We make battery garden tools and mould most of their housings ourselves. Dealers ask us for a robotic lawn mower that steers by satellite, because burying a boundary wire costs them a day per garden.

1. Volume: 20,000 a year.
2. It keeps lawns of up to 2,000 m², cutting all of it twice a week, in a swath of at least 180 mm.
3. Blades turn at 2,700 rpm. The owner sets the cutting height from the panel or phone, over at least 45 to 80 mm.
4. It climbs 35 % slopes.
5. At the lowest cut, a stone 45 mm high that passes between the wheels must neither stop the machine nor damage the cutter.
6. It knows its place to a few centimetres, with corrections over the mobile network. The aerial unit comes off without tools, because installers walk the lawn's edge with it.
7. It uses our 18 V, 4 Ah pack (72 × 115 × 53 mm, 0.7 kg) and runs one hour per charge at a mean 70 W.
8. It docks at our present station: 20 V, 1.5 A, with two contacts that press upward. They lie 82 mm apart along the direction of travel, 186 mm above the ground and 200 mm right of the centre line.
9. It lives outdoors and is hosed clean: IPX5.
10. It meets IEC 60335-2-107. People can stop it by hand from above, the blades stop when it is lifted, and it turns back from what it bumps.
11. At most 720 × 520 × 370 mm and 14 kg. One person carries it in one hand.
12. Dealers change blades and battery with hand tools, without opening the electronics.
13. Works cost: €310 or less, tooling apart.
14. We have a toolroom, a moulding hall and assembly lines. Within reach are foundries, machine shops, tube benders, board assemblers, press shops, rubber moulders, coaters and makers of headed and sintered parts.

The designer's answer:

**What the garden asks**

1. **Loads.** I size for 14 kg, the limit. On 35 % (19.3°), with a tenth of the weight as grass drag, the push is 137 N × (0.33 + 0.09) = 58 N. On wheels of 112.5 mm radius that is 58 × 0.1125 / 2 = 3.3 N m each. I expect two thirds of the weight on the rear wheels, 46 N each, and triple it to 140 N for kerbs.

2. **Swath and pace.** A 200 mm swath at 40 rpm of the wheels (0.47 m/s) covers 340 m²/h, or about 270 after overlap and turns. Two cuts a week need 15 charges. Each takes an hour of mowing and at least 4 Ah / 1.25 A = 3.2 h of charging, about 63 h a week in all. A 300 mm disc would save hours that nobody needs. Even at the 520 mm width limit it would leave only 110 mm from blade tip to side edge; the 200 mm disc leaves about 128 mm.

**Where the weight stands**

3. **Two driven rear wheels, two front casters.** The difference in wheel speed steers. Bought 42 mm gearmotors (100:1, 4.5 N m rated, 8 peak) cover the 3.3 N m. A single middle caster sweeps a radius of 70 mm, so it would have to stand 70 mm ahead of the cutter's skids. That makes the nose longer and lets the machine tip more easily on side slopes.

4. **Battery behind the motors.** The gearmotors lie on the axle line and the pack sits just aft of them, so both press on the driven wheels.

5. **Wheel bearings.** The wheel's middle stands 43 mm outside the housing face. Two 6901 bearings, 14 mm apart, carry it in a moulded flange, so the gearbox does not. The outer one sees 140 × 38 / 14 = 380 N, well within its static rating of about 1.5 kN.

6. **A metal core in the wheel.** If plastic sat directly on the shaft's two flats it would bear about 47 MPa at 8 N m and work loose. A sintered stainless hexagon, 22 mm across, lowers that to 8,000 / (2 × 23 × 5.5²) = 6 MPa.

**One dry box**

7. **Tub and lid.** Sealing each unit separately would mean ten housings: main board, nose board, modem, three Hall boards and four motors. One box with a 3 mm silicone cord, squeezed by 23 %, needs one long seal. Eighteen screws close it from below, outside the cord. Screws for the covers go into blind bosses or through pillars outside the seal. The panel's screws pass the lid inside the panel's own gasket. A membrane vent evens out the pressure.

**A cutter that rises, floats and stays dry**

8. **Move the cutter, not the chassis.** A 50 W motor drives the disc directly, with no belt or gears to buy. It hangs in a cup on two trailing links, 90 mm long and 32 mm apart, which keep the disc level. Upright slides could jam when a stone pushes the deck's front edge.

9. **Height.** An M8 screw behind the cup moves a nut by 50 mm. At 0.15 N m and 18 % efficiency it lifts 2π × 0.18 × 0.15 / 0.00125 = 136 N, against a deck of some 13 N. Its 3.2° lead angle holds without a brake.

10. **Float.** A shoe rests loosely on the nut, so the deck can ride up by 55 mm at the lowest cut and 5 mm at the highest. A stone that meets the bare guard ring pushes it back, and the links turn that push into lift. Raising the ring to 45 mm takes up to 13 N / tan 9.6° = 77 N. With 14 N of grass drag that is 91 N, more than the wheels' 80 N at rated torque but within their 142 N at peak. So thirteen skids with 39° ramps stand across the ring's front, 15.5 mm apart. With a friction of 0.5 on the stone they need 13 N × tan (39° + 27°) = 29 N, or 43 N with the drag. The outermost stand 93 mm from the centre line, and the casters' forks begin at 105 mm. Each skid starts at the ring, so the outer ones end farther back and clear the swivelling casters by 5 mm.

11. **Bellows.** The links carry the cup about 5 mm fore and aft, which a round sliding seal could not follow. A rolling EPDM boot with a 0.9 mm wall can.

12. **Blades.** Three pivoting blades fold back from stones. A ring reaches 5 mm below them at every height.

**Touch, lift and stop**

13. **Bump.** The skirt hangs on four rubber buffers and gives 18 mm. Stopping ½ × 14 × 0.47² = 1.5 J over that distance averages 86 N. A magnetometer inside the tub reads a magnet on the skirt, so no sensor lead crosses the wall.

14. **Lift.** Each caster stem drops 14 mm when unloaded and takes its magnet away from a Hall board. The stem runs in a turret that is closed on top. A plunger switch would need a hole and a seal there.

15. **Stop button.** A 39 × 78 mm button opens two sealed switches; either is enough.

**Sky and station**

16. **Aerial.** The body ends at 267 mm and the limit is 370, so the receiver stands on a short tower to 335. It sits 14 mm behind the axle's middle, so turning on the spot hardly moves it. A 50° twist frees it.

17. **Charging.** Two nickel-plated bronze blades stand out of the right flank, roofed against rain.

**Materials against €310**

18. The large chassis mouldings are PP-GF30, which is cheaper than nylon and takes up little water. PA6-GF30 is kept for loaded parts such as flanges, cup, forks and disc. Visible covers are ASA, for sunlight. Acetal runs against steel.

**Leads**

19. Looms lie in notched ribs. Slack loops let the lid rise before anything is unplugged, and the blade motor's loom swings with the deck. Leads through the lid end in sealed fittings, except the panel's, which passes inside the panel's gasket.

**Making**

- Injection moulding: chassis, covers, wheels, cup, links, disc. Thermoformed shells would save tooling but give no bosses or seal groove. Walls are mostly 2.5 to 3.5 mm, drafted, with rounded inside corners.
- Overmoulding: wheel round its driver, then TPE tread round the wheel.
- Reaming, one jig for each piece: link, bracket and cup eyes.
- Compression moulding: bellows, power key.
- Cold heading: pins, stems, lead screw, blade screws.
- Stamping: blades, contacts, ground plane.
- Sintering: wheel drivers. Turning: disc hub.
- Die cutting: gaskets, keypad. Coiling: stop springs.
- Board assembly: six boards of four kinds.
- Bought: motors, pack, receiver, modem, display, bearings, seals, switches, screws.

**Assembly**

1. Fit ports and battery socket to the tub.
2. Build lift, links and deck aside; set them in and pin them.
3. From below, fit bellows, underside guard and deck guard.
4. Screw on wheel drives and casters.
5. Fit boards and looms; lay the cord.
6. Build the lid with switches and panel; close the box and leak-test it.
7. Fit tower socket, handle, rear deck, skirt, stop button, middle cover, hood, fenders and bumper.
8. Fit wheels, disc, battery, hatch and tower.

Service: each blade hangs on one screw, and four screws open the battery hatch from below.

**Check**

Not yet in the model below: ramps inside the ring's back, glide plate, dropping rear wheels with lift sensors, and walking handset. All four hold up its release.

- Volume: met; every process suits 20,000.
- Area: met on paper, about 63 h a week. Swath: met, 200 mm.
- 2,700 rpm: met at 18 V by the motor's rating; in thick grass on a nearly flat pack, to be tested. Height: met, 40 to 90 mm. Pin play lets the disc lean ±0.3° (4 × 0.04 / 32), half a millimetre at the tips.
- Slope: torque met, 3.3 of 4.5 N m. Grip to be tested: it needs a coefficient near 0.67.
- Stone: clearance met, with the lowest fixed edge at 50 mm. Ride-up at the ring's front: met on paper on level ground, with 43 N of the 80 N at rated torque and a grip coefficient near 0.5. Ride-up at its back, where the stone leaves: missed. The ring's inside is upright there, so it needs more than rated torque and a grip coefficient near 1, which grass doesn't give. Ramps must span the inside of the back; their slope is to be worked out, and the ride-up tested at both ends. Freedom from damage: missed, because the disc can settle on the stone once the ring has passed it, with the blades down at 40 mm. A free-turning glide plate must shield the blade screws from below and carry the deck off the stone; its depth and the dealers' reach to the screws are to be worked out, and damage tested.
- Position: to be tested. Aerial off without tools: met. The walk: missed, for it still needs its own power and data link. A handset with the tower's socket, a 5 V battery and a radio to the installer's phone must supply them, at a cost to be worked out.
- One hour: to be tested. 72 Wh / 70 W = 1.03 h leaves nothing for ageing. The buyer must say whether the hour counts for a worn pack; if so, it takes a larger one. Fit of the present pack: met in size, in a bay of 73 × 116 mm, 53 mm deep. The bay's socket stands 6 mm into a recess that the model assumes in the pack's top, so it must still be matched to the real pack's contacts.
- Station: contacts met, blades 82 mm apart at 186 mm, reaching from 180 to 213 mm right of the centre line. Charging takes 21 V × 1.25 A = 26 W of the station's 30 W, so the converter must be shown to reach 88 % efficiency.
- IPX5 and the rest of IEC 60335-2-107: to be tested. Stop from above: met at the switches, which open after 1.5 of the button's 4 mm; the blades' run-down is to be timed. Turning back from bumps: not shown until the buffers' stiffness is worked out and the response tried. Blades that stop when it is lifted: missed at the tail. A lift there leaves the casters down, so the inertial unit must see the tilt. Up to 19.3° that could be a slope, so the rear wheels, now screwed fast, must drop when unloaded as the casters do, and sensors there must stop the blades too, wherever the tail is held. Their travel, seals and cost are still open.
- Size and mass: met, 647 × 470 × 335 mm and 12 kg. One-hand carrying: a handle at the tail serves it; the hold of its four screws is to be tested.
- Service: battery met. Blades: one screw each, but the reach to it past the glide plate is to be worked out.
- Cost: not costed; a priced parts list, with the four missing items, must be held against the €310 before release. PP chassis, direct blade drive and passive casters serve it.

design.py (build123d, millimetres) builds the pieces and their assembly, and ends with product, the parts list, where each made piece names the folder of its shop programs. Its other words: bodies: what moves as one, the first standing still; joins: how the copies of a body hold; joints: a tree, each at 0 in the pose drawn; stops: copies that meet at the end of a range; loops: pins that close a linkage; couples: gears, screws, belts and cables; followers: pushed along until they touch; rolls: how it runs on the floor; springs: their two ends; cables: drawn only; order: each copy with the way it comes from, and how far; show: about six seconds of the product at work; along: threaded on before the wire is fixed; slings: cloth or cord fast to two bodies; yearly: how many are made in a year; spec: the ratings, loads, sizes and flows of such a product; drives: what moves each axis; unit: two parts of one bought reducer or screw. Part 1 of 4:

FILE: design.py
"""X forward, y to the left, z up; the origin is on the ground under the rear axle."""
import math
from functools import cache

from build123d import *


# ---------------------------------------------------------------- sizes
# Outlines are corners (x, y, radius) of the left half, from the nose aft.
SKIN, WALL, LID_WALL = 2.5, 3, 3.5  # covers; chassis; the lid, which carries the handle and the covers
PILOT, CLEAR, BOSS = 3.3, 4.5, 8.4  # for thread-forming screws 4.2
SMALL_PILOT, SMALL_CLEAR, SMALL_BOSS = 2.25, 3.2, 6  # for thread-forming screws 2.9
COVE, SKIN_COVE, ROOT, ROUND = WALL / 2, SKIN / 2, 0.75, 4  # radii: inside corners of chassis and covers, roots of ribs, hidden outside corners
SHUT_OFF = 5  # the lean of an edge along which the halves of a mould shut on each other
GAP = 0.4  # seams between covers
PRESS, BEARING_PRESS = 0.2, 0.1  # off the seats of the home magnet and of the bearings
FITTING_PLAY = 0.3  # round fittings that a nut holds in a wall
BUMP_MAGNET, MAGNET, MAGNET_PLAY = (10, 5), (6, 3), 0.15  # diameter, height; play of a glued one
WELL, WELL_WALL = 9.2, 2.3  # round the head of a sunk screw
COLLAR_D, COLLAR_H, FOOT = 7, 1.8, 4.5  # a collar on the lid locates each foot that is screwed down on it
SOCKET, SOCKET_PLAY = 3, 0.3  # sockets that locate a boss
FOOT_GAP, FOOT_CORE = 0.3, 5.4  # under and inside a post that only takes a hand's push
SEAM_W, SEAM_DEPTH = 1.2, 0.4  # grooves that mark a seam

# Drive wheels
WHEEL_R, TREAD_R, DRUM_R, FACE_R = 112.5, 101, 96, 89
AXLE_Z = WHEEL_R
WHEEL_Y, WHEEL_W = 232, 54  # outer face, width
DRUM_W = 52  # the tread is moulded over the drum, and closes behind it
TREAD_SEAT = [(FACE_R - 0.6, 0), (FACE_R, -4, 1.6), (DRUM_R - 0.5, -4, 3.5), (DRUM_R, -DRUM_W)]  # radius, depth, corner radius
LUGS, SPOKES = 13, 5
DISH = [(0, 1), (78.2, 1), (65, -5), (0, -8.5)]  # radius, depth behind the face
STUD_ROWS = [(16, 0.5), (32, 0), (47, 0.5)]  # depth behind the face, turn in pitches
STUD, STUD_TAPER, CROWN = (6.5, 10), 9, 24
TOOTH = [(TREAD_R - 2, 10.5, 8), (WHEEL_R - 0.2, 6.5, 6)]  # radius, half length, depth
WHEEL_TURN, TREAD_TURN = 180, 7
DRIVER_KEY, DRIVER_NECK, SHAFT_PLAY = 22, 17, 0.05  # a moulded-in hexagon takes the torque from the shaft's flats
HUB_FACE, HUB_FLOOR = 13.5, 17  # the wheel's web, behind its face

# Chassis
FLOOR_Z, BAY_Z, RIM_Z, SHELF_Z, TERRACE_Z, DOME_Z = 72, 116, 156, 168, 200, 234
TUB_Y, TUB_NOSE, TUB_TAIL, STEP_X = 152, 405, -116, 32
TUB_PLAN = [(TUB_NOSE, 85, 30), (368, TUB_Y, 30), (-40, TUB_Y, 12), (-56, 110, 12), (TUB_TAIL, 110, 18)]
TERRACE_PLAN = [(378, 85, 25), (335, 146, 25), (6, 146, 6), (2, 104, 4), (-86, 104, 6)]
DOME_PLAN = [(270, 79, 10), (56, 79, 10)]
TUNNEL_PLAN, TUNNEL_Z = [(305, 32, 8), (250, 32, 8)], 214  # over the deck's links
TUB_DRAFT, RIB_X = 1.5, (85, 135, 175, 215)
RIM_W, GROOVE_W, GROOVE_DEPTH, CORD = 6.5, 4, 5, 3
CORD_TOP = RIM_Z - GROOVE_DEPTH + 0.77 * CORD
BRIM_PLAN = [(426, 92, 30), (357, 178, 25), (335, 178, 4)]
BRIM_NOTCH = (TUB_NOSE + 10, 24)  # x, y; the bump magnet moves in it
EAR = 11.5  # rim screws from the wall
RIM_SCREWS = [(TUB_NOSE + EAR, 64, 0), (392, 132, 29), (325, TUB_Y + EAR, 90), (235, TUB_Y + EAR, 90), (145, TUB_Y + EAR, 90), (55, TUB_Y + EAR, 90),
              (-45, 159, 125), (-80, 110 + EAR, 90), (TUB_TAIL - EAR, 40, 180)]  # x, y, outward direction
BATTERY_X, BATTERY_TOP = -63.5, 125
BATTERY_BAY, BATTERY_LEAD, BATTERY_SOCKET = (73, 116), (-74, 0), (16, 9, 20, 6)  # socket: thread, its length, flange, its height
HATCH_SCREWS = [(-88, 70), (-40, 70)]
HATCH_RIBS, HATCH_DEPTH, HATCH_END = (-35, -14, 0, 14, 35), 16, 6  # they span between its screws: from its middle; depth there, and beside the screws
HATCH_SLOPE = (54, 64)  # y between which ribs and rim get shallower
MOTOR_PAD_Y, DRIVE_BORE, HUB_DEPTH = 162, 47, 40
SHAFT_END = WHEEL_Y - HUB_FLOOR - MOTOR_PAD_Y
MOTOR_SCREWS = [(x, z) for x in (-19, 19) for z in (-23, 23)]
BUMPER_PAD_X, BUMPER_BACK, BUMPER_Z = -128, -140, 97
BUMPER_SCREWS = [(y, BUMPER_Z) for y in (28, 86)]
PORT_Y, PORT_Z, USB_D, VENT_D = 80, 132, 16, 12  # USB on the left, vent on the right
BOARD, BOARD_CORNER, LEAD_HOLE = 1.6, 3, 16
BOARD_Z, MAIN_BOARD = 138, (148, 140)
MAIN_BOARD_X, MAIN_SCREWS = -26, [(-93, 50), (-34, 50), (42, 62)]
MAIN_PLUGS = {"battery": (-41, 4), "left motor": (-10, 61), "right motor": (-10, -61), "blade motor": (-70, -62), "lift": (42, 46), "home": (42, 32), "stop": (42, 19), "casters": (42, -22),
              "power": (28, 32), "nose": (26, -64), "modem": (42, -44), "panel": (26, -20), "tower": (-22, 27), "rain": (-34, -63), "USB": (-66, 62), "charge": (-57, -8)}
NOSE_BOARD, NOSE_BOARD_X, NOSE_BOARD_Z, NOSE_SCREWS = (26, 120), 383, 131, [(383, 28)]
MODEM_X, MODEM_SCREWS = 343, [(343, 42)]
LOOM_FORKS = [(100, -84, 172, 6), *[(x + dx, y, z, 4) for x, y, z in ((130, -96, 158), (145, -108, 158), (160, -120, 165)) for dx in (0, 100)]]  # x, y, z and diameter of the loom
LID_LOOM_Z, LID_LOOMS = 192, {"power": (92, 2.5), "left stop": (104, 2.5), "panel": (-90, 4), "right stop": (-100, 2.5), "charge": (-110, 4)}  # y and diameter, in notches of the lid's ribs
LOOM_RIB_X, LOOM_GRIP = 47.5, 0.2
PILLAR_Z = 181  # pillars on the lid's flange, outside the seal, take the covers' screws from below

# Hood: contours (z, nose x, crease corner x, y, side corner x, y)
HOOD_RIM_Z = 175
HOOD_RIM = [(453, 0, 600), (449, 98, 36), (368, 197, 42), (100, 197, 0)]
HOOD_CONTOURS = [(169, 467, 465, 94, 375, 201), (196, 429, 421, 107, 356, 191), (218, 381, 367, 121, 325, 174), (235, 323, 301, 126, 268, 146), (246, 250, 222, 112, 186, 124)]
HOOD_EDGE = [(274, 45, 0), (303, 141, 0), (285, 160, 3), (156, 162, 4), (128, 184, 0), (95, 210, 0)]
WING_END = [(126, 210), (153, 179), (160, HOOD_RIM_Z)]
CONTACT_ARCH = [(158, HOOD_RIM_Z - 2, 0), (185, 205, 10), (313, 205, 14), (354, HOOD_RIM_Z - 2, 0)]
HOOD_SCREWS = [(345, TUB_Y + 16, PILLAR_Z), (TUB_NOSE + 12, 38, PILLAR_Z)]
HOOD_FEET = [(330, 95, TERRACE_Z + FOOT_GAP)]
WING_PEG = (178, 169)

# Middle cover, rear deck, panel
TOP_Z, COVER_Y, COVER_X = 255, 180, 85
COVER_ARCH = [(60, 215), (108, 214), (131, 180), (134, 150)]
FLANK_END = (325, 206)  # x, z; from here down the flank's front edge leans forward
SLOT_X, SLOT_PITCH, SLOT_W, SLOTS = 187, 16, 7, 4
COVER_SCREWS = [(x, TUB_Y + 16, PILLAR_Z) for x in (163, 258)]
COVER_FEET = [(115, 130, TERRACE_Z + FOOT_GAP), (280, 126, TERRACE_Z + FOOT_GAP), (168, 65, DOME_Z + FOOT_GAP)]
SHOULDER_SEAM = [(149, 40), (149, 122), (175, 141), (310, 141)]
TROUGH_Y, TROUGH_Z = 57, 233
DECK_SCREW_R = 48  # in wells under the tower
PANEL_X0, PANEL_X1, PANEL_Y, PANEL_Z = 86, 213, 53, 258
PANEL_SCREWS = [(96, 42), (203, 42)]
PANEL_BOARD, PANEL_BOARD_X, PANEL_BOARD_Z, PANEL_BOARD_SCREWS = (62, 92), 134, 243.1, [(110, 39), (158, 39)]
KEYPAD_X, KEYPAD, FILM, KEY_HOLE, PANEL_BORDER = 165, (84, 86), 0.2, 13, 3.5
KEYS = [(x, y) for x in (136, 152) for y in (-24, -8, 8, 24)]
WINDOW_X, WINDOW = 186, (28, 62)
PANE, PANE_LAP, DISPLAY_H, DISPLAY_SCREW_Y = 3, 3, 5, 41.5  # the pane lies on a ledge, and the keypad laps over its edge
DISPLAY_Z = PANEL_Z - PANE - SKIN - DISPLAY_H
POWER_KEY_AT, POWER_KEY, POWER_SWITCH = (106, 70), (34, 24), (99, 67)
STOP_X, STOP, STOP_Z, STOP_TRAVEL = 237, (39, 78), 267, 4
STOP_FLANGE, STOP_PLAY, STOP_SPRING_Y, STOP_SWITCH_Y = 2, 0.5, 11, 27
PLUNGER_TOP, PLUNGER_TRAVEL = 14, 4.5  # a stop switch opens after 1.5
SPRING_D, SPRING_WIRE, SPRING_LENGTH, SPRING_FREE = 10.5, 0.8, STOP_Z - SKIN - DOME_Z, 35
RAIN_AT, RAIN_D = (-104, -86), 14  # a cup in the handle's top, under the open sky
CONTACT_X, CONTACT_PITCH, CONTACT_Z, CONTACT_W, CONTACT_REACH = 246, 82, 189, 24, 33
CONTACT_T, CONTACT_BEND, CONTACT_HEEL, CONTACT_TAB, CONTACT_SCREW = 0.8, 1.6, -3.6, 8.4, 4.5
LUG_X, LUG_W, LUG_REACH = 8, 4.8, 10  # a flat tab 4.8 x 0.8 to DIN 46244 on each contact
LUG_Y = CONTACT_TAB + CONTACT_BEND
FOAM_FREE, FOAM = 2, 1.4  # foam gaskets as cut and as squeezed

# Skirt, fenders, handle, bumper
SKIRT_PLAN = [(482, 0, 500), (477, 112, 50), (378, 227, 60), (100, 227, 0)]
SKIRT_Z, SKIRT_TOP, SKIRT_CHIN = 50, 162, 92
RIB_PITCH, RIBS = 28, 11
SKIRT_MOUNTS = [(190, 203), (392, 172)]
MOUNT_Z, MOUNT_D, MOUNT_H = BAY_Z, 15, 30
BUMP_STOP_X = 445  # the skirt's ribs meet the guard here, after a stroke of 18
BUMP_MAGNET_X, BUMP_MAGNET_Z = 444, 136
FENDER_ARCH = [(-30, 253), (30, 259), (92, 228)]
FENDER_PLAN = [(83, 163, 4), (83, 200, 6), (34, 217, 20), (-21, 219, 6), (-21, 168, 8), (6, 150, 6), (62, 143, 6)]
FENDER_LIP, FENDER_FOOT = 7, (5, 165)  # depth of the wing's rim; x, y of the foot's outer rear corner
FENDER_RIB = (44, 162)  # the middle of a rib under the wing
FENDER_SCREWS = [(30, 119), (62, 119)]
HANDLE_PLAN = [(-87, 101, 3), (-125, 99, 10), (-161, 64, 12)]
HANDLE_HOLE = [(-110, 76, 4), (-123, 76, 6), (-144, 53, 8)]
HANDLE_SEAM_Z = 185
HANDLE_WELLS, HANDLE_SCREWS = [(-98.5, 30)], [(-133, 79, SHELF_Z - SOCKET)]  # from above, under the rear deck; from below

# Tower
TOWER_X, NECK_R, CAP_R, CAP_Z, TOWER_TOP = -14, 55, 85, 305, 335
NECK_Z = TROUGH_Z + FOAM
NECK_TAB, NECK_TAB_W, NECK_TAB_Z = 62, 14, 243  # a thumb tab behind the neck: reach, width, top
CAP_SCREW_R, SOCKET_SCREW_R, RECEIVER_SCREW_R, RECEIVER_Z = 76, 46, 36, 262
GROUND_PLANE_R, GROUND_PLANE_HOLE = 50, 20
SPIGOT_R, LUG_Z, TWIST = 28, 226, 50
TOWER_GASKET, CAP_GASKET = (83, 73), (141, 132)

CASTER_X, CASTER_Y, CASTER_R, TRAIL = 338, 128, 45, 25
CASTER_SEAT_Z, BUSH_TOP, BUSH_D, BUSH_EAR, CASTER_DROP = 110, 134, 15, 20, 14  # the stem turns in its bush, and drops in it when the mower is lifted
STEM_GROOVE = BUSH_TOP + CASTER_DROP
STEM_TOP = STEM_GROOVE + 5
TURRET_TOP = STEM_TOP + 1 + SKIN  # the tub is closed over each stem
CASTER_HUB = 18.5  # half its length
PIN_D, PIN_PLAY, PIN_LENGTH, CHEEK_Y = 6, 0.04, 50, 23  # clevis pins, ground to run in reamed eyes; outside of forks and cheeks

# Cutting deck, drawn at mid height
SPINDLE_X, CUT_Z, LIFT, FLOAT = 175, 65, 25, 5
BLADE, BLADE_HOLE, BLADE_PIVOT_R, BLADES = (35, 18, 0.6), 10, 75, 3
DISC_R, HUB_Z, HUB_SCREW_R = 85, CUT_Z + 14, 15
CUP_Z, CUP_R, BLADE_MOTOR_SCREW_R = CUT_Z + 36, 32, 19
CUP_RIM_Z, CUP_SCREW_R, BEAD, BEAD_GAP = CUP_Z - 9, 26.5, 1.5, 1.25  # the bellows' inner flange as moulded and as clamped
SHIELD_R, SHIELD_Z, SHIELD_SHOULDER = 106, CUT_Z - 5, CUT_Z + 11.5  # the deck guard's ring reaches below the blades at every height
SKIDS, SKID_PITCH, SKID_REACH, SKID_TOP = 13, 15.5, 135, CUT_Z + 16.5  # the reach is the middle one's
LINK, LINK_X, LINK_Z = 90, 307, (153, 185)  # the deck trails behind the bracket's pins
OPENING_R, GUARD_SCREW_R, GUARD_R = 58, 80, 107
SEAT_RING_R, SEAT_RING_Z, CUFF, CUFF_GAP, CUFF_LEAD = OPENING_R + 2.4, BAY_Z - 3.4, 2.6, 2, 0.7  # the bellows' cuff lies round a ring under the tub: as moulded, as the guard squeezes it, lead-ins
BRACKET_Z, BRACKET_SCREWS = 131, [(LINK_X + 1, 31), (LINK_X - 32, 31)]
LIFT_AT, LIFT_PLATE_Z, LIFT_PITCH, LIFT_PIN_X = (100, 0), 141.5, 1.25, 119  # the lift carries the deck on its centre line
GUIDES = [(LIFT_AT[0], dy) for dy in (20, -20)]
ROD_FOOT, ROD_LENGTH = LIFT_PLATE_Z + 1.5, 85  # the rods stand in blind holes, and the lid keeps them there
LIFT_SCREWS = [(72, 34), (72, -32), (108, -32)]
LIFT_MOTOR_SCREWS = [(x, y) for x in (-9, 9) for y in (-9, 24)]
HOME_MAGNET = (LIFT_AT[0] - 12, 0)
HALL_BOARD, HALL_AT, HALL_SCREWS, HALL_PLUG_X = (38, 16), -15, (-3, 4.5), 15.6


# ---------------------------------------------------------------- shapes that the pieces share
def tan(degrees):
    return math.tan(math.radians(degrees))


def polar(r, degrees, x=0, y=0):
    return x + r * math.cos(math.radians(degrees)), y + r * math.sin(math.radians(degrees))


def pairs(spots):
    """Each spot (x, y, ...) and its twin on the right."""
    return [(x, side * y, *rest) for x, y, *rest in spots for side in (1, -1)]


def whole(half):
    """The closed outline of a symmetric half."""
    return [*half, *[(x, -y, r) for x, y, r in reversed(half) if y]]


def oblong(length, width, r, x=0, y=0):
    return [(x + sx * length / 2, y + sy * width / 2, r) for sx, sy in ((1, 1), (-1, 1), (-1, -1), (1, -1))]


def shifted(corners, by, keep_radii=False):
    """The counter-clockwise outline with each side moved inward by one distance, or by one for each side."""
    by = by if isinstance(by, list) else [by] * len(corners)
    moved = []
    for k, (x, y, r) in enumerate(corners):
        here = Vector(x, y)
        a, b = (here - Vector(corners[k - 1][:2])).normalized(), (Vector(corners[(k + 1) % len(corners)][:2]) - here).normalized()
        turn = a.cross(b).Z
        there = here + (b * by[k - 1] - a * by[k]) / turn
        moved.append((there.X, there.Y, r if keep_radii or not r else max(r - math.copysign(1, turn) * by[k], 0.5)))
    return moved


def outline(corners, z=0):
    """A closed wire of lines and corner arcs."""
    turns = []
    for k, (x, y, r) in enumerate(corners):
        here = Vector(x, y, z)
        a, b = ((Vector(*corners[j % len(corners)][:2], z) - here).normalized() for j in (k - 1, k + 1))
        half = math.radians(a.get_angle(b)) / 2
        turns.append((here + a * r / math.tan(half), here + (a + b).normalized() * (r / math.sin(half) - r), here + b * r / math.tan(half)))
    edges = []
    for (start, middle, end), after in zip(turns, turns[1:] + turns[:1]):
        if (start - end).length > 1e-6:
            edges.append(Edge.make_three_point_arc(start, middle, end))
        edges.append(Edge.make_line(end, after[0]))
    return Wire(edges)


def tiers(corners, steps):
    """A body over an outline; steps are (z, how far the outline is moved inward there)."""
    return Solid.make_loft([outline(shifted(corners, by), z) for z, by in steps], ruled=True)


def drafted(corners, z0, z1, draft=1.0, inset=0.0):
    """The outline at z0, drawn to z1 and narrowing on the way."""
    return tiers(corners, [(z0, inset), (z1, inset + abs(z1 - z0) * tan(draft))])


def prism(corners, z0, z1):
    return Solid.extrude(Face(outline(corners, z0)), (0, 0, z1 - z0))


def across(profile, y0, y1):
    """A side profile of (x, z) or (x, z, radius), drawn from y0 to y1."""
    return prism([(*p, 0)[:3] for p in profile], -y1, -y0).moved(Location(Plane.XZ))


def post(x, y, z0, z1, d, draft=0.5):
    """A round post, or the pin of a cored hole: d across at its tip z1, growing toward its root z0."""
    at = Plane((x, y, z0), z_dir=(0, 0, z1 - z0))
    if not draft:
        return Solid.make_cylinder(d / 2, abs(z1 - z0), at)
    return Solid.make_cone(d / 2 + abs(z1 - z0) * tan(draft), d / 2, abs(z1 - z0), at)


def bore(x, y, z0, z1, d):
    return post(x, y, z0, z1, d, 0)


def pilot(x, y, mouth, floor, d=PILOT):
    """A cored hole for a thread-forming screw."""
    return post(x, y, mouth, floor, d - 2 * abs(floor - mouth) * tan(0.5))


def pin_bore(x, y, z0, z1, d, land):
    """A cored hole that is d across between the two heights of its land, and opens from there toward both ends."""
    return bore(x, y, *land, d).fuse(*[post(x, y, end, tip, d, 0.7) for end, tip in zip((z0, z1), land) if end != tip])


def turned(profile, x=0, y=0):
    """A profile of (radius, z) or (radius, z, corner radius), revolved about the upright through x, y."""
    return Solid.revolve(Face(outline([(*p, 0)[:3] for p in profile])).moved(Location(Plane.XZ)), 360, Axis.Z).moved(Pos(x, y))


def fin(a, b, root, tip, thick=1.8):
    """A rib from a to b in plan, thick at its free edge and drafted toward its root."""
    run = Vector(b) - Vector(a)
    at = Location((Vector(a) + Vector(b)) / 2, (0, 0, math.degrees(math.atan2(run.Y, run.X))))
    return drafted(oblong(run.length, thick, 0), tip, root, -0.5).moved(at)


def hexagon(key, r=0):
    return [(*polar(key / math.sqrt(3), 60 * k), r) for k in range(6)]


def band(line, wide):
    """The outline of a strip along an open line of corners."""
    spots, sides = [Vector(p[:2]) for p in line], []
    for side in (-wide / 2, wide / 2):
        sides.append([])
        for k, here in enumerate(spots):
            a, b = ((spots[j + 1] - spots[j]).normalized() for j in (max(k - 1, 0), min(k, len(spots) - 2)))
            there, turn, r = here + Vector(-(a + b).Y, (a + b).X) * side / (1 + a.dot(b)), a.cross(b).Z, (*line[k], 0)[2]
            sides[-1].append((there.X, there.Y, r and r - math.copysign(1, turn) * side))
    return sides[0] + sides[1][::-1]


def well(x, y, z, top, wall=WELL_WALL):
    """The outside of a well, whose foot stands at z."""
    return post(x, y, top, z, WELL + 2 * wall, 0.6)


def well_holes(x, y, z, top):
    """Through a foot that stands on the lid at z: the seat for the lid's collar, the screw's hole, and the room for its head."""
    return [post(x, y, z, z + COLLAR_H + 0.2, COLLAR_D + SOCKET_PLAY, 10), bore(x, y, z, z + FOOT, CLEAR), post(x, y, top, z + FOOT, WELL, 0.6)]


def boss_socket(x, y, z):
    """The flared hollow that takes the end of a boss at z."""
    return post(x, y, z + SOCKET, z, BOSS + SOCKET_PLAY, 10)


def facet(a, b, c):
    """The plane through three corners, counter-clockwise as seen from outside."""
    return Vector(a), (Vector(b) - Vector(a)).cross(Vector(c) - Vector(a)).normalized()


def facing(point, normal):
    return Vector(point), Vector(normal).normalized()


def carved(facets, inset=0.0, twins=True):
    """The convex body behind the facets, and behind their twins on the right."""
    block = Solid.make_box(1400, 1400, 1400, Plane((-600, -700, -600)))
    for point, normal in facets:
        for side in (1, -1) if twins and abs(normal.Y) > 1e-6 else (1,):
            p, n = (Vector(v.X, side * v.Y, v.Z) for v in (point, normal))
            block = block.split(Plane(p - n * inset, z_dir=n), Keep.BOTTOM)
    return block


def creases(body, inside=True, least=25):
    """The edges at which the surface turns by so many degrees at least: the inside corners, or else the outside ones."""
    sides = {}
    for face in body.faces():
        for edge in face.edges():
            sides.setdefault(edge, []).append((face.normal_at(edge @ 0.5), edge % 0.5))
    return [edge for edge, ((a, run), *others) in sides.items() for b, _ in others if a.get_angle(b) >= least and (a.cross(b).dot(run) < 0) == inside]


def coved(body, r, where=lambda at: True):
    """The body with its inside corners rounded; where picks them by their middles."""
    return body.solid().fillet(r, [edge for edge in creases(body) if where(edge @ 0.5)])


def eased(body, r, where=lambda at: True):
    """The same for its outside corners: those of a room are the inside corners of the piece round it."""
    return body.solid().fillet(r, [edge for edge in creases(body, False) if where(edge @ 0.5)])


def roots(body, spots):
    """The inside corners round the bosses at these spots."""
    return [edge for edge in creases(body) if any(abs(math.dist(tuple(edge @ 0.5)[:2], spot[:2]) - BOSS / 2) < 0.5 for spot in spots)]


LEAN = tan(1.5)
ALONG_Y, ALONG_X = Rot(-90, 0, 0), Rot(0, 90, 0)  # turn a shape's z to +y, to +x
FLIP = Rot(180, 0, 0)

# Places that several pieces share; z points out of the face in each
DRIVES = [Pos(0, side * MOTOR_PAD_Y, AXLE_Z) * Rot(-90 * side, 0, 0) for side in (1, -1)]
ON_TAIL = [Pos(BUMPER_PAD_X, side * y, z) * Rot(0, -90, 0) for y, z in BUMPER_SCREWS for side in (1, -1)]
PORTS = [Pos(TUB_TAIL + (RIM_Z - PORT_Z) * LEAN, side * PORT_Y, PORT_Z) * Rot(0, -90 - TUB_DRAFT, 0) for side in (1, -1)]
CHARGE_AT, PANEL_WAY, STOP_SWITCHES = (332, -62), (124, -32), pairs([(STOP_X, STOP_SWITCH_Y)])
CONNECTOR_D, PLUG_D, SWITCH_D, CHARGE_LEADS = 14, 18, 10, 1.6
LID_HOLES = [*[(*at, TERRACE_Z, CONNECTOR_D + FITTING_PLAY) for at in (CHARGE_AT, (TOWER_X, 0))], (*RAIN_AT, SHELF_Z, SWITCH_D + FITTING_PLAY), (*PANEL_WAY, DOME_Z, 18),
             *[(*at, DOME_Z, SWITCH_D + FITTING_PLAY) for at in (POWER_SWITCH, *STOP_SWITCHES)]]
DECK_SCREWS = [polar(DECK_SCREW_R, 45 + 90 * k, TOWER_X) for k in range(4)]
SOCKET_SCREWS = [polar(SOCKET_SCREW_R, 90 * k, TOWER_X) for k in range(4)]
# No screw passes a wet face of the lid: these go down into blind bosses, and those up through pillars outside the seal
BLIND_BOSSES = [*[(x, y, TERRACE_Z) for x, y in DECK_SCREWS + SOCKET_SCREWS + pairs(FENDER_SCREWS)], *[(x, y, SHELF_Z) for x, y in pairs(HANDLE_WELLS)]]
PILLARS = pairs(HOOD_SCREWS + COVER_SCREWS + HANDLE_SCREWS)


# ---------------------------------------------------------------- the skin
@cache
def hood_body(inset=0.0):
    """The hood as a solid: a loft through its contours, a rim band, and the brow over the contacts."""
    rings = [whole([(nose, 0, 300), (cx, cy, 34), (sx, sy, 34), (60, sy, 0)]) for _, nose, cx, cy, sx, sy in HOOD_CONTOURS]
    heights = [row[0] for row in HOOD_CONTOURS]
    wires = []
    for k, ring in enumerate(rings):
        low, high = max(k - 1, 0), min(k + 1, len(rings) - 1)
        by = []
        for i in range(len(ring)):
            j = (i + 1) % len(ring)
            middle = lambda r: (Vector(r[i][:2]) + Vector(r[j][:2])) / 2
            run = (Vector(ring[j][:2]) - Vector(ring[i][:2])).normalized().cross(middle(rings[high]) - middle(rings[low])).Z
            by.append(inset * math.hypot(1, run / (heights[high] - heights[low])))
        wires.append(outline(shifted(ring, by, keep_radii=True), heights[k]))
    dome = Solid.make_loft(wires) & drafted(whole(HOOD_RIM), HOOD_RIM_Z - 3, 260, 3, inset + 0.6)
    brow = carved([facet((200, -168, 221), (200, -197, 212), (300, -197, 212)), facing((250, -198, 206), (0, -1, 0.05)),
                   facet((190, -168, 221), (150, -196, 178), (188, -197, 212)), facet((304, -168, 221), (312, -197, 212), (351, -196, 180)),
                   facing((250, -150, 200), (0, 1, 0.3)), facing((250, -180, 171 - inset), (0, 0, -1))], inset, twins=False)
    return dome + brow


@cache
def make_hood():
    at_brow = lambda at: at.Y < -150 and 180 < at.Z < 240 and 120 < at.X < 350
    with BuildPart() as hood:
        add(coved(hood_body(), SKIN_COVE, at_brow))
        add(eased(hood_body(SKIN), SKIN_COVE, at_brow), mode=Mode.SUBTRACT)
        add(drafted(whole(HOOD_EDGE), 225, 270, 1), mode=Mode.SUBTRACT)
        add(drafted(whole(HOOD_EDGE), 225, 160, -1), mode=Mode.SUBTRACT)
        add(across([*WING_END, (500, HOOD_RIM_Z), (500, 150), (50, 150), (50, 210)], -220, 220), mode=Mode.SUBTRACT)
        add(across(CONTACT_ARCH, -220, -150), mode=Mode.SUBTRACT)
        fillet([edge for edge in creases(hood.part) if (edge @ 0.5).X > CONTACT_ARCH[-1][0]], SKIN_COVE)  # inside the rim band
        for spots, hole in ((HOOD_SCREWS, PILOT), (HOOD_FEET, FOOT_CORE)):
            for x, y, z in pairs(spots):
                foot = bore(x, y, z, z + 8, 12)
                add(post(x, y, 250, z, BOSS) & (hood_body(SKIN / 2) + foot))
                add(pilot(x, y, z, 250, hole) & (hood_body(SKIN + 0.3) + foot), mode=Mode.SUBTRACT)
        fillet(roots(hood.part, pairs(HOOD_SCREWS[1:] + HOOD_FEET)), ROOT)
        for x, y in pairs([WING_PEG]):
            add(post(x, y, 240, 204, 4) & hood_body(SKIN / 2))
    return hood.part


FLANK = facet((100, 141, 234), (200, 141, 234), (200, COVER_Y - 1, 206))
SLOPE = facet((149, 0, 253), (149, 100, 253), (COVER_X, 100, 230))
ROOF = facing((0, 0, TOP_Z), (0, 0, 1))


@cache
def cover_body(inset=0.0):
    """The middle cover as a solid: flanks, the rise behind the shoulders, and the shoulders."""
    below, aft = facing((0, 0, 140), (0, 0, -1)), facing((60, 0, 200), (-1, 0, 0))
    flanks = carved([FLANK, SLOPE, below, aft, facing((0, COVER_Y, CONTACT_Z), (0, 1, LEAN)), facet((261, 139, 234), (272, 50, 243), (303, 141, 234)),
                     facing((0, 0, 243), (0, 0, 1)), facing((350, 0, 200), (1, 0, LEAN))], inset)
    rise = carved([FLANK, SLOPE, ROOF, aft, facing((0, 0, 220), (0, 0, -1)), facing((182, 0, 240), (1, 0, LEAN))], inset)
    shoulders = carved([ROOF, SLOPE, facing((0, 0, 222), (0, 0, -1)), facet((160, 121, TOP_Z), (248, 121, TOP_Z), (261, 141, 234)),
                        facet((156, 121, TOP_Z), (178, 141, 234), (150, 121, 248)), facet((248, 121, TOP_Z), (262, 50, TOP_Z), (261, 139, 234)),
                        facet((262, 50, TOP_Z), (262, -50, TOP_Z), (273, 0, 243))], inset)
    return flanks + rise + shoulders


def shoulder_slots(grown=0.0):
    wedge = [facet((0, 96, TOP_Z), (0, 137, 240), (10, 96, TOP_Z)), facing((SLOT_W / 2, 0, 246), (1, 0, -0.05)), facing((-SLOT_W / 2, 0, 246), (-1, 0, -0.05)),
             facing((0, 0, 270), (0, 0, 1)), facing((0, 146, 0), (0, 1, 0))]
    slot = carved(wedge, -grown, twins=False)
    return [one.moved(Pos(SLOT_X + k * SLOT_PITCH)) for one in (slot, slot.mirror(Plane.XZ)) for k in range(SLOTS)]


def shoulder_seams():
    seam = prism(band(SHOULDER_SEAM, SEAM_W), 225, 260) - cover_body(SEAM_DEPTH)
    return [seam, seam.mirror(Plane.XZ)]


PANEL_PLAN = oblong(PANEL_X1 - PANEL_X0, 2 * PANEL_Y, 7, (PANEL_X0 + PANEL_X1) / 2)
WINDOW_PLAN, KEYPAD_WINDOW = shifted(oblong(*WINDOW, 1), -PANE_LAP), oblong(*WINDOW, 1, WINDOW_X - KEYPAD_X)
STOP_PLAN, STOP_FOOT = oblong(*STOP, 13, STOP_X), TOP_Z - SKIN - 2
ON_FLANK = Pos(CONTACT_X, -COVER_Y, CONTACT_Z) * Rot(90 - 1.5, 0, 0)  # x forward, y up the right flank, z out of it


def contact_holes(reach=5):
    """Through the flank, for the screw and the lug of each contact."""
    screws = [bore(CONTACT_X + side * CONTACT_PITCH / 2, -CONTACT_Z - CONTACT_SCREW, -COVER_Y - reach, SKIN + 1 - COVER_Y, CLEAR) for side in (1, -1)]
    lugs = [prism(oblong(LUG_W + 1, 3, 0.3, CONTACT_X + side * CONTACT_PITCH / 2 + LUG_X, -CONTACT_Z - LUG_Y + 0.3), -COVER_Y - reach, SKIN + 1 - COVER_Y) for side in (1, -1)]
    return [hole.moved(ALONG_Y) for hole in screws + lugs]


def ahead_of_flanks():
    x, top = FLANK_END
    return across([(x + (top - 130) * tan(SHUT_OFF), 130), (380, 130), (380, 270), (x - (270 - top) * tan(SHUT_OFF), 270)], -200, 200)


@cache
def make_middle_cover():
    front = [*HOOD_EDGE[:2], (285, 159, 0), (322, 176, 0), (340, 176, 0), (340, 190, 0), (COVER_X - GAP, 190, 0)]
    with BuildPart() as cover:
        add(coved(cover_body(), SKIN_COVE, lambda at: at.X > 250))
        add(shoulder_slots(), mode=Mode.SUBTRACT)
        room = eased(cover_body(SKIN), SKIN_COVE, lambda at: at.Z > RIM_Z and not 140 < at.X < SLOT_X)
        add(room - shoulder_slots(2), mode=Mode.SUBTRACT)
        add(shoulder_seams(), mode=Mode.SUBTRACT)
        add(drafted(whole(front), 260, RIM_Z, 0.5, GAP - 0.2), mode=Mode.INTERSECT)
        add([across([*COVER_ARCH, (60, 150)], -200, 200), ahead_of_flanks()], mode=Mode.SUBTRACT)
        for spots, hole in ((COVER_SCREWS, PILOT), (COVER_FEET, FOOT_CORE)):
            for x, y, z in pairs(spots):
                add(post(x, y, 260, z, BOSS) & cover_body(SKIN / 2))
                add(pilot(x, y, z, 260, hole) & cover_body(SKIN), mode=Mode.SUBTRACT)
        fillet(roots(cover.part, pairs(COVER_SCREWS + COVER_FEET)), ROOT)
        add(deck_body(-GAP), mode=Mode.SUBTRACT)
        add(prism(shifted(PANEL_PLAN, -0.6), 240, 260), mode=Mode.SUBTRACT)
        add(prism(shifted(STOP_PLAN, -STOP_PLAY), 250, 260), mode=Mode.SUBTRACT)
        add([post(x, y, 200, 225, 4.6, 1) for x, y in pairs([WING_PEG])], mode=Mode.SUBTRACT)
        add(contact_holes(), mode=Mode.SUBTRACT)
    return cover.part


@cache
def deck_body(inset=0.0):
    """The rear deck as a solid: a faceted block, with a ledge beside each rail of the trough."""
    sides = [facet((0, 88, TOP_Z), (100, 88, TOP_Z), (0, 97, 230)), facing((0, 102, TERRACE_Z), (0, 1, 0.16)), facing((0, 0, 190), (0, 0, -1)),
             facet((-70, 0, TOP_Z), (-70, 50, TOP_Z), (-103, 0, 228)), facing((-106, 0, TERRACE_Z), (-1, 0, 0.1)),
             facet((-77, 102, TERRACE_Z), (-106, 72, TERRACE_Z), (-77, 97, 230)), facet((-66, 88, TOP_Z), (-77, 97, 230), (-103, 62, 228)),
             facet((123, 88, TOP_Z), (141, 62, TOP_Z), (126, 92, 240)), facing((141, 0, TOP_Z), (1, 0, 0.1))]
    ledge = carved([*sides, facing((0, 0, TOP_Z - 3), (0, 0, 1))], inset)
    rails = carved([*sides, ROOF, facing((0, 71, TOP_Z), (0, 1, 0.6))], inset)
    bridge = carved([*sides, ROOF, facing((63, 0, TOP_Z), (-1, 0, 0.6))], inset)
    return ledge + rails + bridge


def trough(grown=0.0):
    return carved([facing((0, TROUGH_Y, TROUGH_Z), (0, 1, -0.07)), facing((0, 0, TROUGH_Z), (0, 0, -1)), facet((46, 0, TROUGH_Z), (46, 10, TROUGH_Z), (62, 0, TOP_Z)),
                   facing((-130, 0, 0), (-1, 0, 0)), facing((0, 0, 270), (0, 0, 1))], -grown)


POWER_KEY_PLAN, KEY_FOOT = oblong(*POWER_KEY, 6, *POWER_KEY_AT), TOP_Z - SKIN - 1.5
DECK_FOOT = [(-130, TERRACE_Z), (48, TERRACE_Z), (56, 214), (150, 246), (150, 180), (-130, 180)]


@cache
def make_rear_deck():
    with BuildPart() as deck:
        add(coved(deck_body() - trough(), SKIN_COVE))
        room = deck_body(SKIN) - eased(trough(SKIN), SKIN + SKIN_COVE) - [well(x, y, TERRACE_Z, TROUGH_Z - 1) for x, y in DECK_SCREWS]
        add(eased(room, SKIN_COVE, lambda at: at.Z > TERRACE_Z + 1), mode=Mode.SUBTRACT)
        add(across(DECK_FOOT, -120, 120), mode=Mode.SUBTRACT)
        add([hole for x, y in DECK_SCREWS for hole in well_holes(x, y, TERRACE_Z, TROUGH_Z)], mode=Mode.SUBTRACT)
        add(drafted(PANEL_PLAN, 260, 235, -0.5, -0.5), mode=Mode.SUBTRACT)
        add(prism(POWER_KEY_PLAN, 250, 260), mode=Mode.SUBTRACT)
        add(bore(TOWER_X, 0, 225, 240, 2 * SPIGOT_R + 16), mode=Mode.SUBTRACT)
    return deck.part


SKIRT_END = [facet((126, 200, SKIRT_Z), (142, 200, 141), (126, 230, SKIRT_Z)), facet((142, 200, 143), (188, 200, SKIRT_TOP), (142, 230, 143)),
             facet((193, 227.5, 141), (138, 227.5, 122), (142, 216, 143))]


@cache
def skirt_body(inset=0.0):
    """The skirt as a solid: a wall under a sloping top, a proud lower band, and a flare ahead of each wheel."""
    plan, low = whole(SKIRT_PLAN), SKIRT_Z - 10
    upper = tiers(plan, [(low, inset - 1.8), (142 - inset / 2, inset), (SKIRT_TOP - 1 - inset, 25 + inset / 3), (SKIRT_TOP - inset, 33)])
    band = tiers(plan, [(low, inset - 5.5), (116 - inset / 3, inset - 4), (125 - inset / 3, inset + 3)])
    band = band & carved([facing((202, 0, 74), (-1, 0, 0.08)), facing((202, 0, 74), (-1, 0, 0.85))], inset)
    flare = carved([facet((134, 234, 89), (191, 227.5, 103), (198, 228.5, SKIRT_Z)), facet((136, 227.5, 110), (191, 227.5, 103), (134, 234, 89)),
                    facing((0, 0, low + inset), (0, 0, -1)), facing((0, 0, 120), (0, 0, 1)), facing((110, 0, 0), (-1, 0, 0)), facing((215, 0, 0), (1, 0, 0))], inset)
    return (upper + band + flare) & carved(SKIRT_END, inset)


CHIN = [(412, SKIRT_Z), (426, 54), (441, SKIRT_CHIN), (520, SKIRT_CHIN), (520, 20), (100, 20), (100, SKIRT_Z)]
RIB_Y = [(k - RIBS // 2) * RIB_PITCH for k in range(RIBS)]


def rib_lines():
    skin = tiers(whole(SKIRT_PLAN), [(SKIRT_CHIN - 1, -9), (SKIRT_TOP + 1, -9)]) - skirt_body(0.6)
    return [prism(oblong(100, 1.6, 0, 460, y), 80, 170) & skin for y in RIB_Y if y]


@cache
def make_skirt():
    plan = whole(SKIRT_PLAN)
    ribs = [fin((410, y), (495, y), 158, 57, 1.6) - drafted(plan, 50, 160, 0.7, 17) for y in RIB_Y]
    with BuildPart() as skirt:
        add(coved(skirt_body(), COVE))
        add(eased(skirt_body(WALL) - ribs, SKIN_COVE, lambda at: at.Z > SKIRT_CHIN - 20), mode=Mode.SUBTRACT)
        for x, y in pairs(SKIRT_MOUNTS):
            add(post(x, y, 165, MOUNT_Z + MOUNT_H, 11) & skirt_body(WALL / 2))
            add(bore(x, y, MOUNT_Z + MOUNT_H, 165, 6) & skirt_body(WALL), mode=Mode.SUBTRACT)
        tongue = drafted(oblong(30, 16, 6, BUMP_MAGNET_X + 7), SKIRT_TOP + 1, 150, 1)
        add(drafted([(x if x > 100 else 60, y, r) for x, y, r in plan], SKIRT_TOP + 1, 30, -0.5, 30) - tongue, mode=Mode.SUBTRACT)
        add(across(CHIN, -250, 250), mode=Mode.SUBTRACT)
        # the ribs run on under the nose and comb the grass; a line over the top marks each but the middle one
        reach = tiers(plan, [(58, 11), (SKIRT_CHIN + 1, -3.2)])
        add([rib & reach for rib in ribs])
        add(rib_lines(), mode=Mode.SUBTRACT)
        (d, high), x = BUMP_MAGNET, BUMP_MAGNET_X
        add(post(x, 0, SKIRT_TOP - 1, BUMP_MAGNET_Z, d + 3.2))
        add([bore(x, 0, BUMP_MAGNET_Z, BUMP_MAGNET_Z + high, d + MAGNET_PLAY), post(x, 0, BUMP_MAGNET_Z + high, SKIRT_TOP - WALL, d - 2)], mode=Mode.SUBTRACT)
    return skirt.part


def arch(drop):
    """All that lies under the fender's arch, lowered by drop."""
    a, b, c = (Vector(x, 70, z - drop) for x, z in FENDER_ARCH)
    corners = [c, Vector(c.X, c.Y, 180), Vector(a.X, a.Y, 180), a]
    return Solid.extrude(Face(Wire([Edge.make_three_point_arc(a, b, c), *(Edge.make_line(p, q) for p, q in zip(corners, corners[1:]))])), (0, 180, 0))


def fender_stay():
    """The room in which the wing's rim runs on down to the foot."""
    x, y = FENDER_FOOT
    return tiers([(x, y, 0), (x, 40, 0), (150, 40, 0), (150, y, 0)], [(z, (TERRACE_Z - z) * tan(SHUT_OFF)) for z in (150, 270)])


@cache
def fender_body(inset=0.0):
    ends = [facing((6, 0, TERRACE_Z), (-1, 0, LEAN)), facing((COVER_X - GAP, 0, TERRACE_Z), (1, 0, LEAN / 2)), facing((0, 0, 190), (0, 0, -1))]
    foot = carved([*ends, facing((0, 105, TERRACE_Z), (0, -1, LEAN)), facing((0, 163, TERRACE_Z), (0, 1, LEAN)), facet((6, 110, 212), (COVER_X, 110, 230), (6, 150, 212))], inset, twins=False)
    ramp = carved([*ends, facet((6, 132, 212), (62, 128, 225), (62, 143, 249)), facing((0, 163, TERRACE_Z), (0, 1, LEAN)), facing((62, 143, 249), (1, -0.9, 0.5))], inset, twins=False)
    return foot + ((drafted(FENDER_PLAN, 230, 265, 2, inset) + drafted(FENDER_PLAN, 230, 190, -2, inset) + ramp) & arch(inset))


@cache
def make_fender():
    """The left one."""
    with BuildPart() as fender:
        add(fender_body())
        room = fender_body(SKIN) - [well(x, y, TERRACE_Z, 250) for x, y in FENDER_SCREWS]
        add(eased(room, SKIN_COVE, lambda at: at.Z > TERRACE_Z + 1), mode=Mode.SUBTRACT)
        add(arch(FENDER_LIP) - fender_stay(), mode=Mode.SUBTRACT)
        rib = drafted(oblong(74, 2, 0.8, *FENDER_RIB), 208, 262, -0.5) & arch(1)
        roof = prism(oblong(86, 10, 0, *FENDER_RIB), 208, 265) & (arch(1) - arch(SKIN))
        add([rib, coved(rib + roof, SKIN_COVE) & fender_body(SKIN / 2)])
        add(prism(oblong(200, 200, 0, 30, 160), 170, TERRACE_Z), mode=Mode.SUBTRACT)
        for x, y in FENDER_SCREWS:
            add(well_holes(x, y, TERRACE_Z, 235), mode=Mode.SUBTRACT)
    return fender.part


@cache
def make_right_fender():
    with BuildPart() as fender:
        add(make_fender().mirror(Plane.XZ))
    return fender.part


@cache
def make_handle():
    outer, hole = whole(HANDLE_PLAN), whole(HANDLE_HOLE)
    top = TERRACE_Z
    with BuildPart() as handle:
        edge = [(SHELF_Z, 0), (HANDLE_SEAM_Z, 0.2), (HANDLE_SEAM_Z + 0.2, 0.2 + SEAM_DEPTH), (top - 2, 0.8), (top, 2.4)]
        add(tiers(outer, edge))
        add(tiers(hole, [(z, -by) for z, by in edge]), mode=Mode.SUBTRACT)
        room = drafted(outer, SHELF_Z, top - WALL, 1, WALL) - drafted(hole, SHELF_Z, top - WALL, -1, -WALL)
        add(eased(room, COVE, lambda at: at.Z > SHELF_Z + 1), mode=Mode.SUBTRACT)
        add([fin((-159, y), (-146, y), top - 1, SHELF_Z + 4) for y in (-42, -14, 14, 42)])
        for x, y in pairs(HANDLE_WELLS):
            add([well(x, y, SHELF_Z, top - 1), fin((x - 9.5, y), (x + 9.5, y), top - 1, SHELF_Z, 5)])
            add(well_holes(x, y, SHELF_Z, top), mode=Mode.SUBTRACT)
        for x, y, z in pairs(HANDLE_SCREWS):
            turn = math.copysign(136, y)
            add([post(x, y, top - 1, z, BOSS), fin(polar(7, turn, x, y), polar(-7, turn, x, y), top - 1, SHELF_Z, 4.6)])
            add(pilot(x, y, z, top - WALL), mode=Mode.SUBTRACT)
        add(bore(*RAIN_AT, top - WALL, top, RAIN_D + 0.8), mode=Mode.SUBTRACT)
    return handle.part


@cache
def bumper_body(inset=0.0):
    """A beam across the tail, swept back to a shoe behind each wheel; open toward the front."""
    front, top = facing((-95, 0, 0), (1, 0, 0)), facing((-150, 0, 118), (-0.06, 0, 1))
    beam = carved([front, facing((BUMPER_BACK, 0, 0), (-1, 0, 0)), facing((-131, 0, 112), (-0.06, 0, 1)), facing((-131, 0, 82), (-0.06, 0, -1)), facing((-131, 150, 0), (-0.05, 1, 0))], inset)
    shoe = carved([front, top, facet((-152, 150, 117), (-152, 220, 117), (-149, 220, 88)), facet((-149, 150, 88), (-149, 220, 88), (-135, 220, 70)),
                   facing((-135, 0, 70), (-0.05, 0, -1)), facing((-152, 224, 0), (-0.05, 1, 0)), facing((-152, 142, 100), (-1, -0.6, 0)), facing((-131, 104, 100), (-0.3, -1, 0))], inset, twins=False)
    return beam + shoe + shoe.mirror(Plane.XZ)


BUMPER_MOUTH = [(-133, 130), (-132, 112), (-128, 88), (-119, 76), (-112, 72), (-112, 60), (-80, 60), (-80, 130)]


@cache
def make_rear_bumper():
    with BuildPart() as bumper:
        add(coved(bumper_body(), COVE))
        add(eased(bumper_body(WALL), COVE, lambda at: at.X < -100), mode=Mode.SUBTRACT)
        add(fin((-BUMPER_Z, -226), (-BUMPER_Z, 226), -151, -110, 2).moved(ALONG_X) & bumper_body(WALL / 2))  # a rib along the beam
        fillet(creases(bumper.part), ROOT)
        add(prism(whole([(-80, 240, 0), (-112, 240, 0), (-112, 165, 0), (-119, 100, 0)]), 50, 140), mode=Mode.SUBTRACT)
        add([across(BUMPER_MOUTH, y0, y1) for y0, y1 in ((168, 240), (-240, -168))], mode=Mode.SUBTRACT)
        deep = BUMPER_PAD_X - BUMPER_BACK
        for at in ON_TAIL:  # a well for each screw, and a socket for the tub's boss
            add(well(0, 0, -SOCKET, deep - 1).moved(at))
            holes = [post(0, 0, -12, 0, BOSS + SOCKET_PLAY, 10), bore(0, 0, 0, WALL, CLEAR), post(0, 0, deep, WALL, WELL, 0.6)]
            add([hole.moved(at) for hole in holes], mode=Mode.SUBTRACT)
    return bumper.part


@cache
def make_control_panel():
    seat = DOME_Z + FOAM
    with BuildPart() as panel:
        add(tiers(PANEL_PLAN, [(seat, 0), (PANEL_Z - 1.2, 0.3), (PANEL_Z, 1.5)]))
        add(eased(drafted(PANEL_PLAN, seat, PANEL_Z - SKIN, 1, SKIN), SKIN_COVE, lambda at: at.Z > seat + 1), mode=Mode.SUBTRACT)
        for x, y in pairs(PANEL_SCREWS):
            add(post(x, y, PANEL_Z - 1, DOME_Z, BOSS))
            add(pilot(x, y, DOME_Z, PANEL_Z - SKIN), mode=Mode.SUBTRACT)
        for x, y in pairs(PANEL_BOARD_SCREWS):
            add(post(x, y, PANEL_Z - 1, PANEL_BOARD_Z + 1.6, SMALL_BOSS))
            add(pilot(x, y, PANEL_BOARD_Z + 1.6, PANEL_Z - 2, SMALL_PILOT), mode=Mode.SUBTRACT)
        add([bore(x, y, PANEL_Z - 3, PANEL_Z, KEY_HOLE) for x, y in KEYS], mode=Mode.SUBTRACT)
        window, ledge = oblong(*WINDOW, 1, WINDOW_X), PANEL_Z - PANE
        add(prism(shifted(window, -PANE_LAP - SKIN), ledge - SKIN, PANEL_Z - SKIN))
        add([prism(window, ledge - SKIN, ledge), prism(shifted(window, -PANE_LAP - 0.15), ledge, PANEL_Z)], mode=Mode.SUBTRACT)
        add(prism(oblong(10, WINDOW[1] + 2 * PANE_LAP + 1.6, 0.5, WINDOW_X), ledge, PANEL_Z), mode=Mode.SUBTRACT)  # room for the pane's gate, either way round
        for x, y in pairs([(WINDOW_X, DISPLAY_SCREW_Y)]):
            add(post(x, y, PANEL_Z - 1, DISPLAY_Z, SMALL_BOSS))
            add(pilot(x, y, DISPLAY_Z, PANEL_Z - 2, SMALL_PILOT), mode=Mode.SUBTRACT)
        add(prism(shifted(PANEL_PLAN, PANEL_BORDER), PANEL_Z - SEAM_DEPTH, PANEL_Z) - prism(shifted(PANEL_PLAN, PANEL_BORDER + SEAM_W), PANEL_Z - 1, PANEL_Z), mode=Mode.SUBTRACT)
    return panel.part


@cache
def make_keypad():
    """A film over the keys; its legends are printed."""
    with BuildPart() as keypad:
        add(prism(oblong(*KEYPAD, 4), 0, FILM))
        add(prism(KEYPAD_WINDOW, 0, FILM), mode=Mode.SUBTRACT)
    return keypad.part


@cache
def make_display_window():
    with BuildPart() as window:
        add(prism(WINDOW_PLAN, 0, PANE))
    return window.part


@cache
def make_power_key():
    top = TOP_Z + 4
    with BuildPart() as key:
        add(tiers(POWER_KEY_PLAN, [(TOP_Z - SKIN, 0), (top - 1.2, 0.2), (top, 1.4)]))
        add(drafted(POWER_KEY_PLAN, TOP_Z - SKIN, KEY_FOOT, 0, -1.2))
        add(drafted(POWER_KEY_PLAN, TOP_Z - 5, top - 2, 2, 2), mode=Mode.SUBTRACT)
        add(post(*POWER_SWITCH, top - 1, DOME_Z + 14, 4, 3))
    return key.part


@cache
def make_stop_button():
    """Nothing guides it but the cover's hole: pressed at an edge, it rocks about the far side of its flange, and still opens a switch."""
    rest, under = TOP_Z - SKIN, STOP_Z - SKIN
    with BuildPart() as button:
        add(tiers(STOP_PLAN, [(STOP_FOOT, 0), (STOP_Z - 4, 0.25), (STOP_Z - 1.2, 1.2), (STOP_Z, 3.5)]))
        add(drafted(STOP_PLAN, STOP_FOOT, rest, 1, -STOP_FLANGE))  # bears under the cover
        add(tiers(STOP_PLAN, [(STOP_FOOT, 2.2), (under - 1.5, 2.6), (under, 4)]), mode=Mode.SUBTRACT)
        for x, y in STOP_SWITCHES:  # a cross presses each plunger
            add([fin(polar(4, turn, x, y), polar(-4, turn, x, y), under + 1, DOME_Z + PLUNGER_TOP, 1.4) for turn in (0, 90)])
        for x, y in pairs([(STOP_X, STOP_SPRING_Y)]):
            add(post(x, y, under + 1, under - 10, 7.6))
            add(post(x, y, under - 10, under, 4.4), mode=Mode.SUBTRACT)
    return button.part

@cache
def make_contact_holder():
    """z points out of the flank; a pod at each end carries a shroud that roofs its contact."""
    with BuildPart() as holder:
        add(tiers(oblong(CONTACT_PITCH, 24, 1), [(0, 0), (5, 0.2), (6, 1)]))
        spots = [side * CONTACT_PITCH / 2 for side in (1, -1)]
        for x in spots:
            add([tiers(oblong(40, 26, 11, x), [(0, 0), (7, 0.3), (9, 2)]), tiers(oblong(30, 13, 5, x, 4), [(8, 0), (27, 0.5), (31, 3)])])
        add(drafted(oblong(CONTACT_PITCH, 24, 1), 0, 3.8, 1, 2.2), mode=Mode.SUBTRACT)
        for x in spots:
            add([drafted(oblong(40, 26, 11, x), 0, 6.8, 1, 2.1), drafted(oblong(30, 13, 5, x, 4), 6, 27.5, 1.5, 2)], mode=Mode.SUBTRACT)
            add(post(x, CONTACT_SCREW, 28, CONTACT_T, 7.6))
            add(fin((x, -1.3), (x, 9.3), 28, 6.9, 4))
            add(pilot(x, CONTACT_SCREW, CONTACT_T, 27.5), mode=Mode.SUBTRACT)
            add(prism(oblong(CONTACT_W + 0.6, 1.4, 0, x, CONTACT_HEEL + CONTACT_T / 2), 6, 10), mode=Mode.SUBTRACT)
    return holder.part


@cache
def make_contact():
    """A bent strip: the tab lies on the flank under the holder's boss, the blade stands out under the shroud, and the lug takes the lead inside."""
    t, heel = CONTACT_T, CONTACT_HEEL
    profile = [(heel, 0, CONTACT_BEND + t), (CONTACT_TAB, 0), (CONTACT_TAB, t), (heel + t, t, CONTACT_BEND), (heel + t, CONTACT_REACH), (heel, CONTACT_REACH)]
    lug = [(CONTACT_TAB - 1, 0), (LUG_Y, 0, CONTACT_BEND), (LUG_Y, -LUG_REACH), (LUG_Y + t, -LUG_REACH), (LUG_Y + t, t, CONTACT_BEND + t), (CONTACT_TAB - 1, t)]
    with BuildPart() as contact:
        add([across(line, -x - wide / 2, -x + wide / 2).moved(Rot(0, 0, 90)) for line, x, wide in ((profile, 0, CONTACT_W), (lug, LUG_X, LUG_W))])
        add(bore(0, CONTACT_SCREW, 0, t, CLEAR), mode=Mode.SUBTRACT)
    return contact.part


def spoke_pockets():
    """The two kinds of pocket that leave five forked spokes standing in the wheel's dish."""
    inside = [(19, -7, 3), (31, -14.5, 5), (80, -9.5, 3), (80, 9.5, 3), (31, 14.5, 5), (19, 7, 3)]
    between = [(35, 0, 3), (73, -33.5, 3), (84, 0, 30), (73, 33.5, 3)]
    return [(corners, 360 / SPOKES * (k + half)) for corners, half in ((inside, 0), (between, 0.5)) for k in range(SPOKES)]


def drum_keys():
    """Ribs along the drum that drive the tread."""
    key = drafted(oblong(4, 3, 0.8, DRUM_R - 0.6), -DRUM_W, -8, 0.6)
    return [key.moved(Rot(0, 0, 180 / SPOKES * (k + 0.5))) for k in range(2 * SPOKES)]


def driver_room(beyond=0):
    return prism(hexagon(DRIVER_KEY, COVE), -HUB_DEPTH - beyond, -HUB_FLOOR) + bore(0, 0, -HUB_FLOOR, beyond - HUB_FACE, DRIVER_NECK)


@cache
def make_wheel():
    """z points outward; the face lies at z = 0."""
    behind = turned([(0, -2), (78, -2), (DISH[2][0] + 1.3, DISH[2][1] - 2.8), (0, DISH[3][1] - 3)])
    with BuildPart() as wheel:
        add(turned([(0, 0), *TREAD_SEAT, (DRUM_R - 2.6, -DRUM_W), (DRUM_R - 3.6, -7.2, COVE), (FACE_R - 3.4, -7.2, 2), (FACE_R - 3.6, -3.4, COVE), (0, -3.4)]))
        backs = [drafted(corners, -3, -12, 12, -1.4).moved(Rot(0, 0, turn)) & behind for corners, turn in spoke_pockets()]
        rib = fin((12, 0), (DRUM_R - 2.6, 0), -2, -HUB_DEPTH + 2, 2.2) - turned([(FACE_R - 2, 0), (FACE_R - 2, -5), (100, -5), (100, 0)])  # from hub to drum
        add([*backs, *[rib.moved(Rot(0, 0, 180 / SPOKES * k)) for k in range(2 * SPOKES)]])
        fillet(creases(wheel.part, least=45), ROOT)
        add([*drum_keys(), turned([(0, -1), (19, -1), (18.6, -HUB_FLOOR), (0, -HUB_FLOOR)]), drafted(hexagon(DRIVER_KEY + 2 * WALL), -HUB_FLOOR, -HUB_DEPTH, 0.6)])
        pockets = [eased(drafted(corners, 1, -9, 12, -tan(12)) & turned(DISH), 1, lambda at: at.Z < 0).moved(Rot(0, 0, turn)) for corners, turn in spoke_pockets()]
        add(pockets, mode=Mode.SUBTRACT)
        add(post(0, 0, 0, -HUB_FACE, 31.6), mode=Mode.SUBTRACT)
        add(driver_room(), mode=Mode.SUBTRACT)
    return wheel.part


def shaft_seat(z0, z1):
    """For the gearmotor's shaft: 12, with flats 10 across."""
    return bore(0, 0, z0, z1, 12 + SHAFT_PLAY) & prism(oblong(20, 10 + SHAFT_PLAY, 0), z0, z1)


@cache
def make_wheel_driver():
    """Its neck passes the wheel's web, so that the wheel screw clamps metal on metal."""
    with BuildPart() as driver:
        add(driver_room())
        add([shaft_seat(-HUB_DEPTH, -HUB_FLOOR), bore(0, 0, -HUB_FLOOR, -HUB_FACE, 6.6)], mode=Mode.SUBTRACT)
        add(post(0, 0, -HUB_DEPTH, 0.6 - HUB_DEPTH, 12 + SHAFT_PLAY, 45), mode=Mode.SUBTRACT)
    return driver.part


@cache
def make_hub_cap():
    """A soft plug; the bead on its spigot grips the wheel's bore."""
    with BuildPart() as cap:
        add(turned([(0, 2), (16.5, 2, 1), (17.5, 0), (15.9, 0), (15.75, -4.4), (16.25, -5), (16.25, -6.2), (15.3, -8), (13.8, -8), (13.6, 0), (0, 0)]))
    return cap.part


@cache
def make_tread():
    pitch = 360 / LUGS
    with BuildPart() as tread:
        add(turned([(TREAD_R + 0.5, 0, 1), (TREAD_R + 1, -CROWN), (TREAD_R + 0.5, -WHEEL_W), (DRUM_R - 2.3, -WHEEL_W), (DRUM_R - 2.4, -DRUM_W), *TREAD_SEAT[::-1]]))
        add([key.moved(Rot(0, 0, -TREAD_TURN)) for key in drum_keys()], mode=Mode.SUBTRACT)
        tooth = Solid.make_loft([outline([(0, 0.15 - w, 0), (deep, -w, 0), (deep, w, 0), (0, w - 0.15, 0)], r) for r, w, deep in TOOTH], ruled=True)
        add([tooth.moved(Rot(0, 0, k * pitch) * ALONG_X) for k in range(LUGS)])
        for depth, turn in STUD_ROWS:
            stud = drafted(oblong(*STUD, 1, depth), WHEEL_R - 0.4, TREAD_R - 1, -STUD_TAPER)
            add([stud.moved(Rot(0, 0, (k + turn) * pitch) * ALONG_X) for k in range(LUGS)])
    return tread.part


FLANGE_Z = CAP_Z + 3  # top of the neck's flange
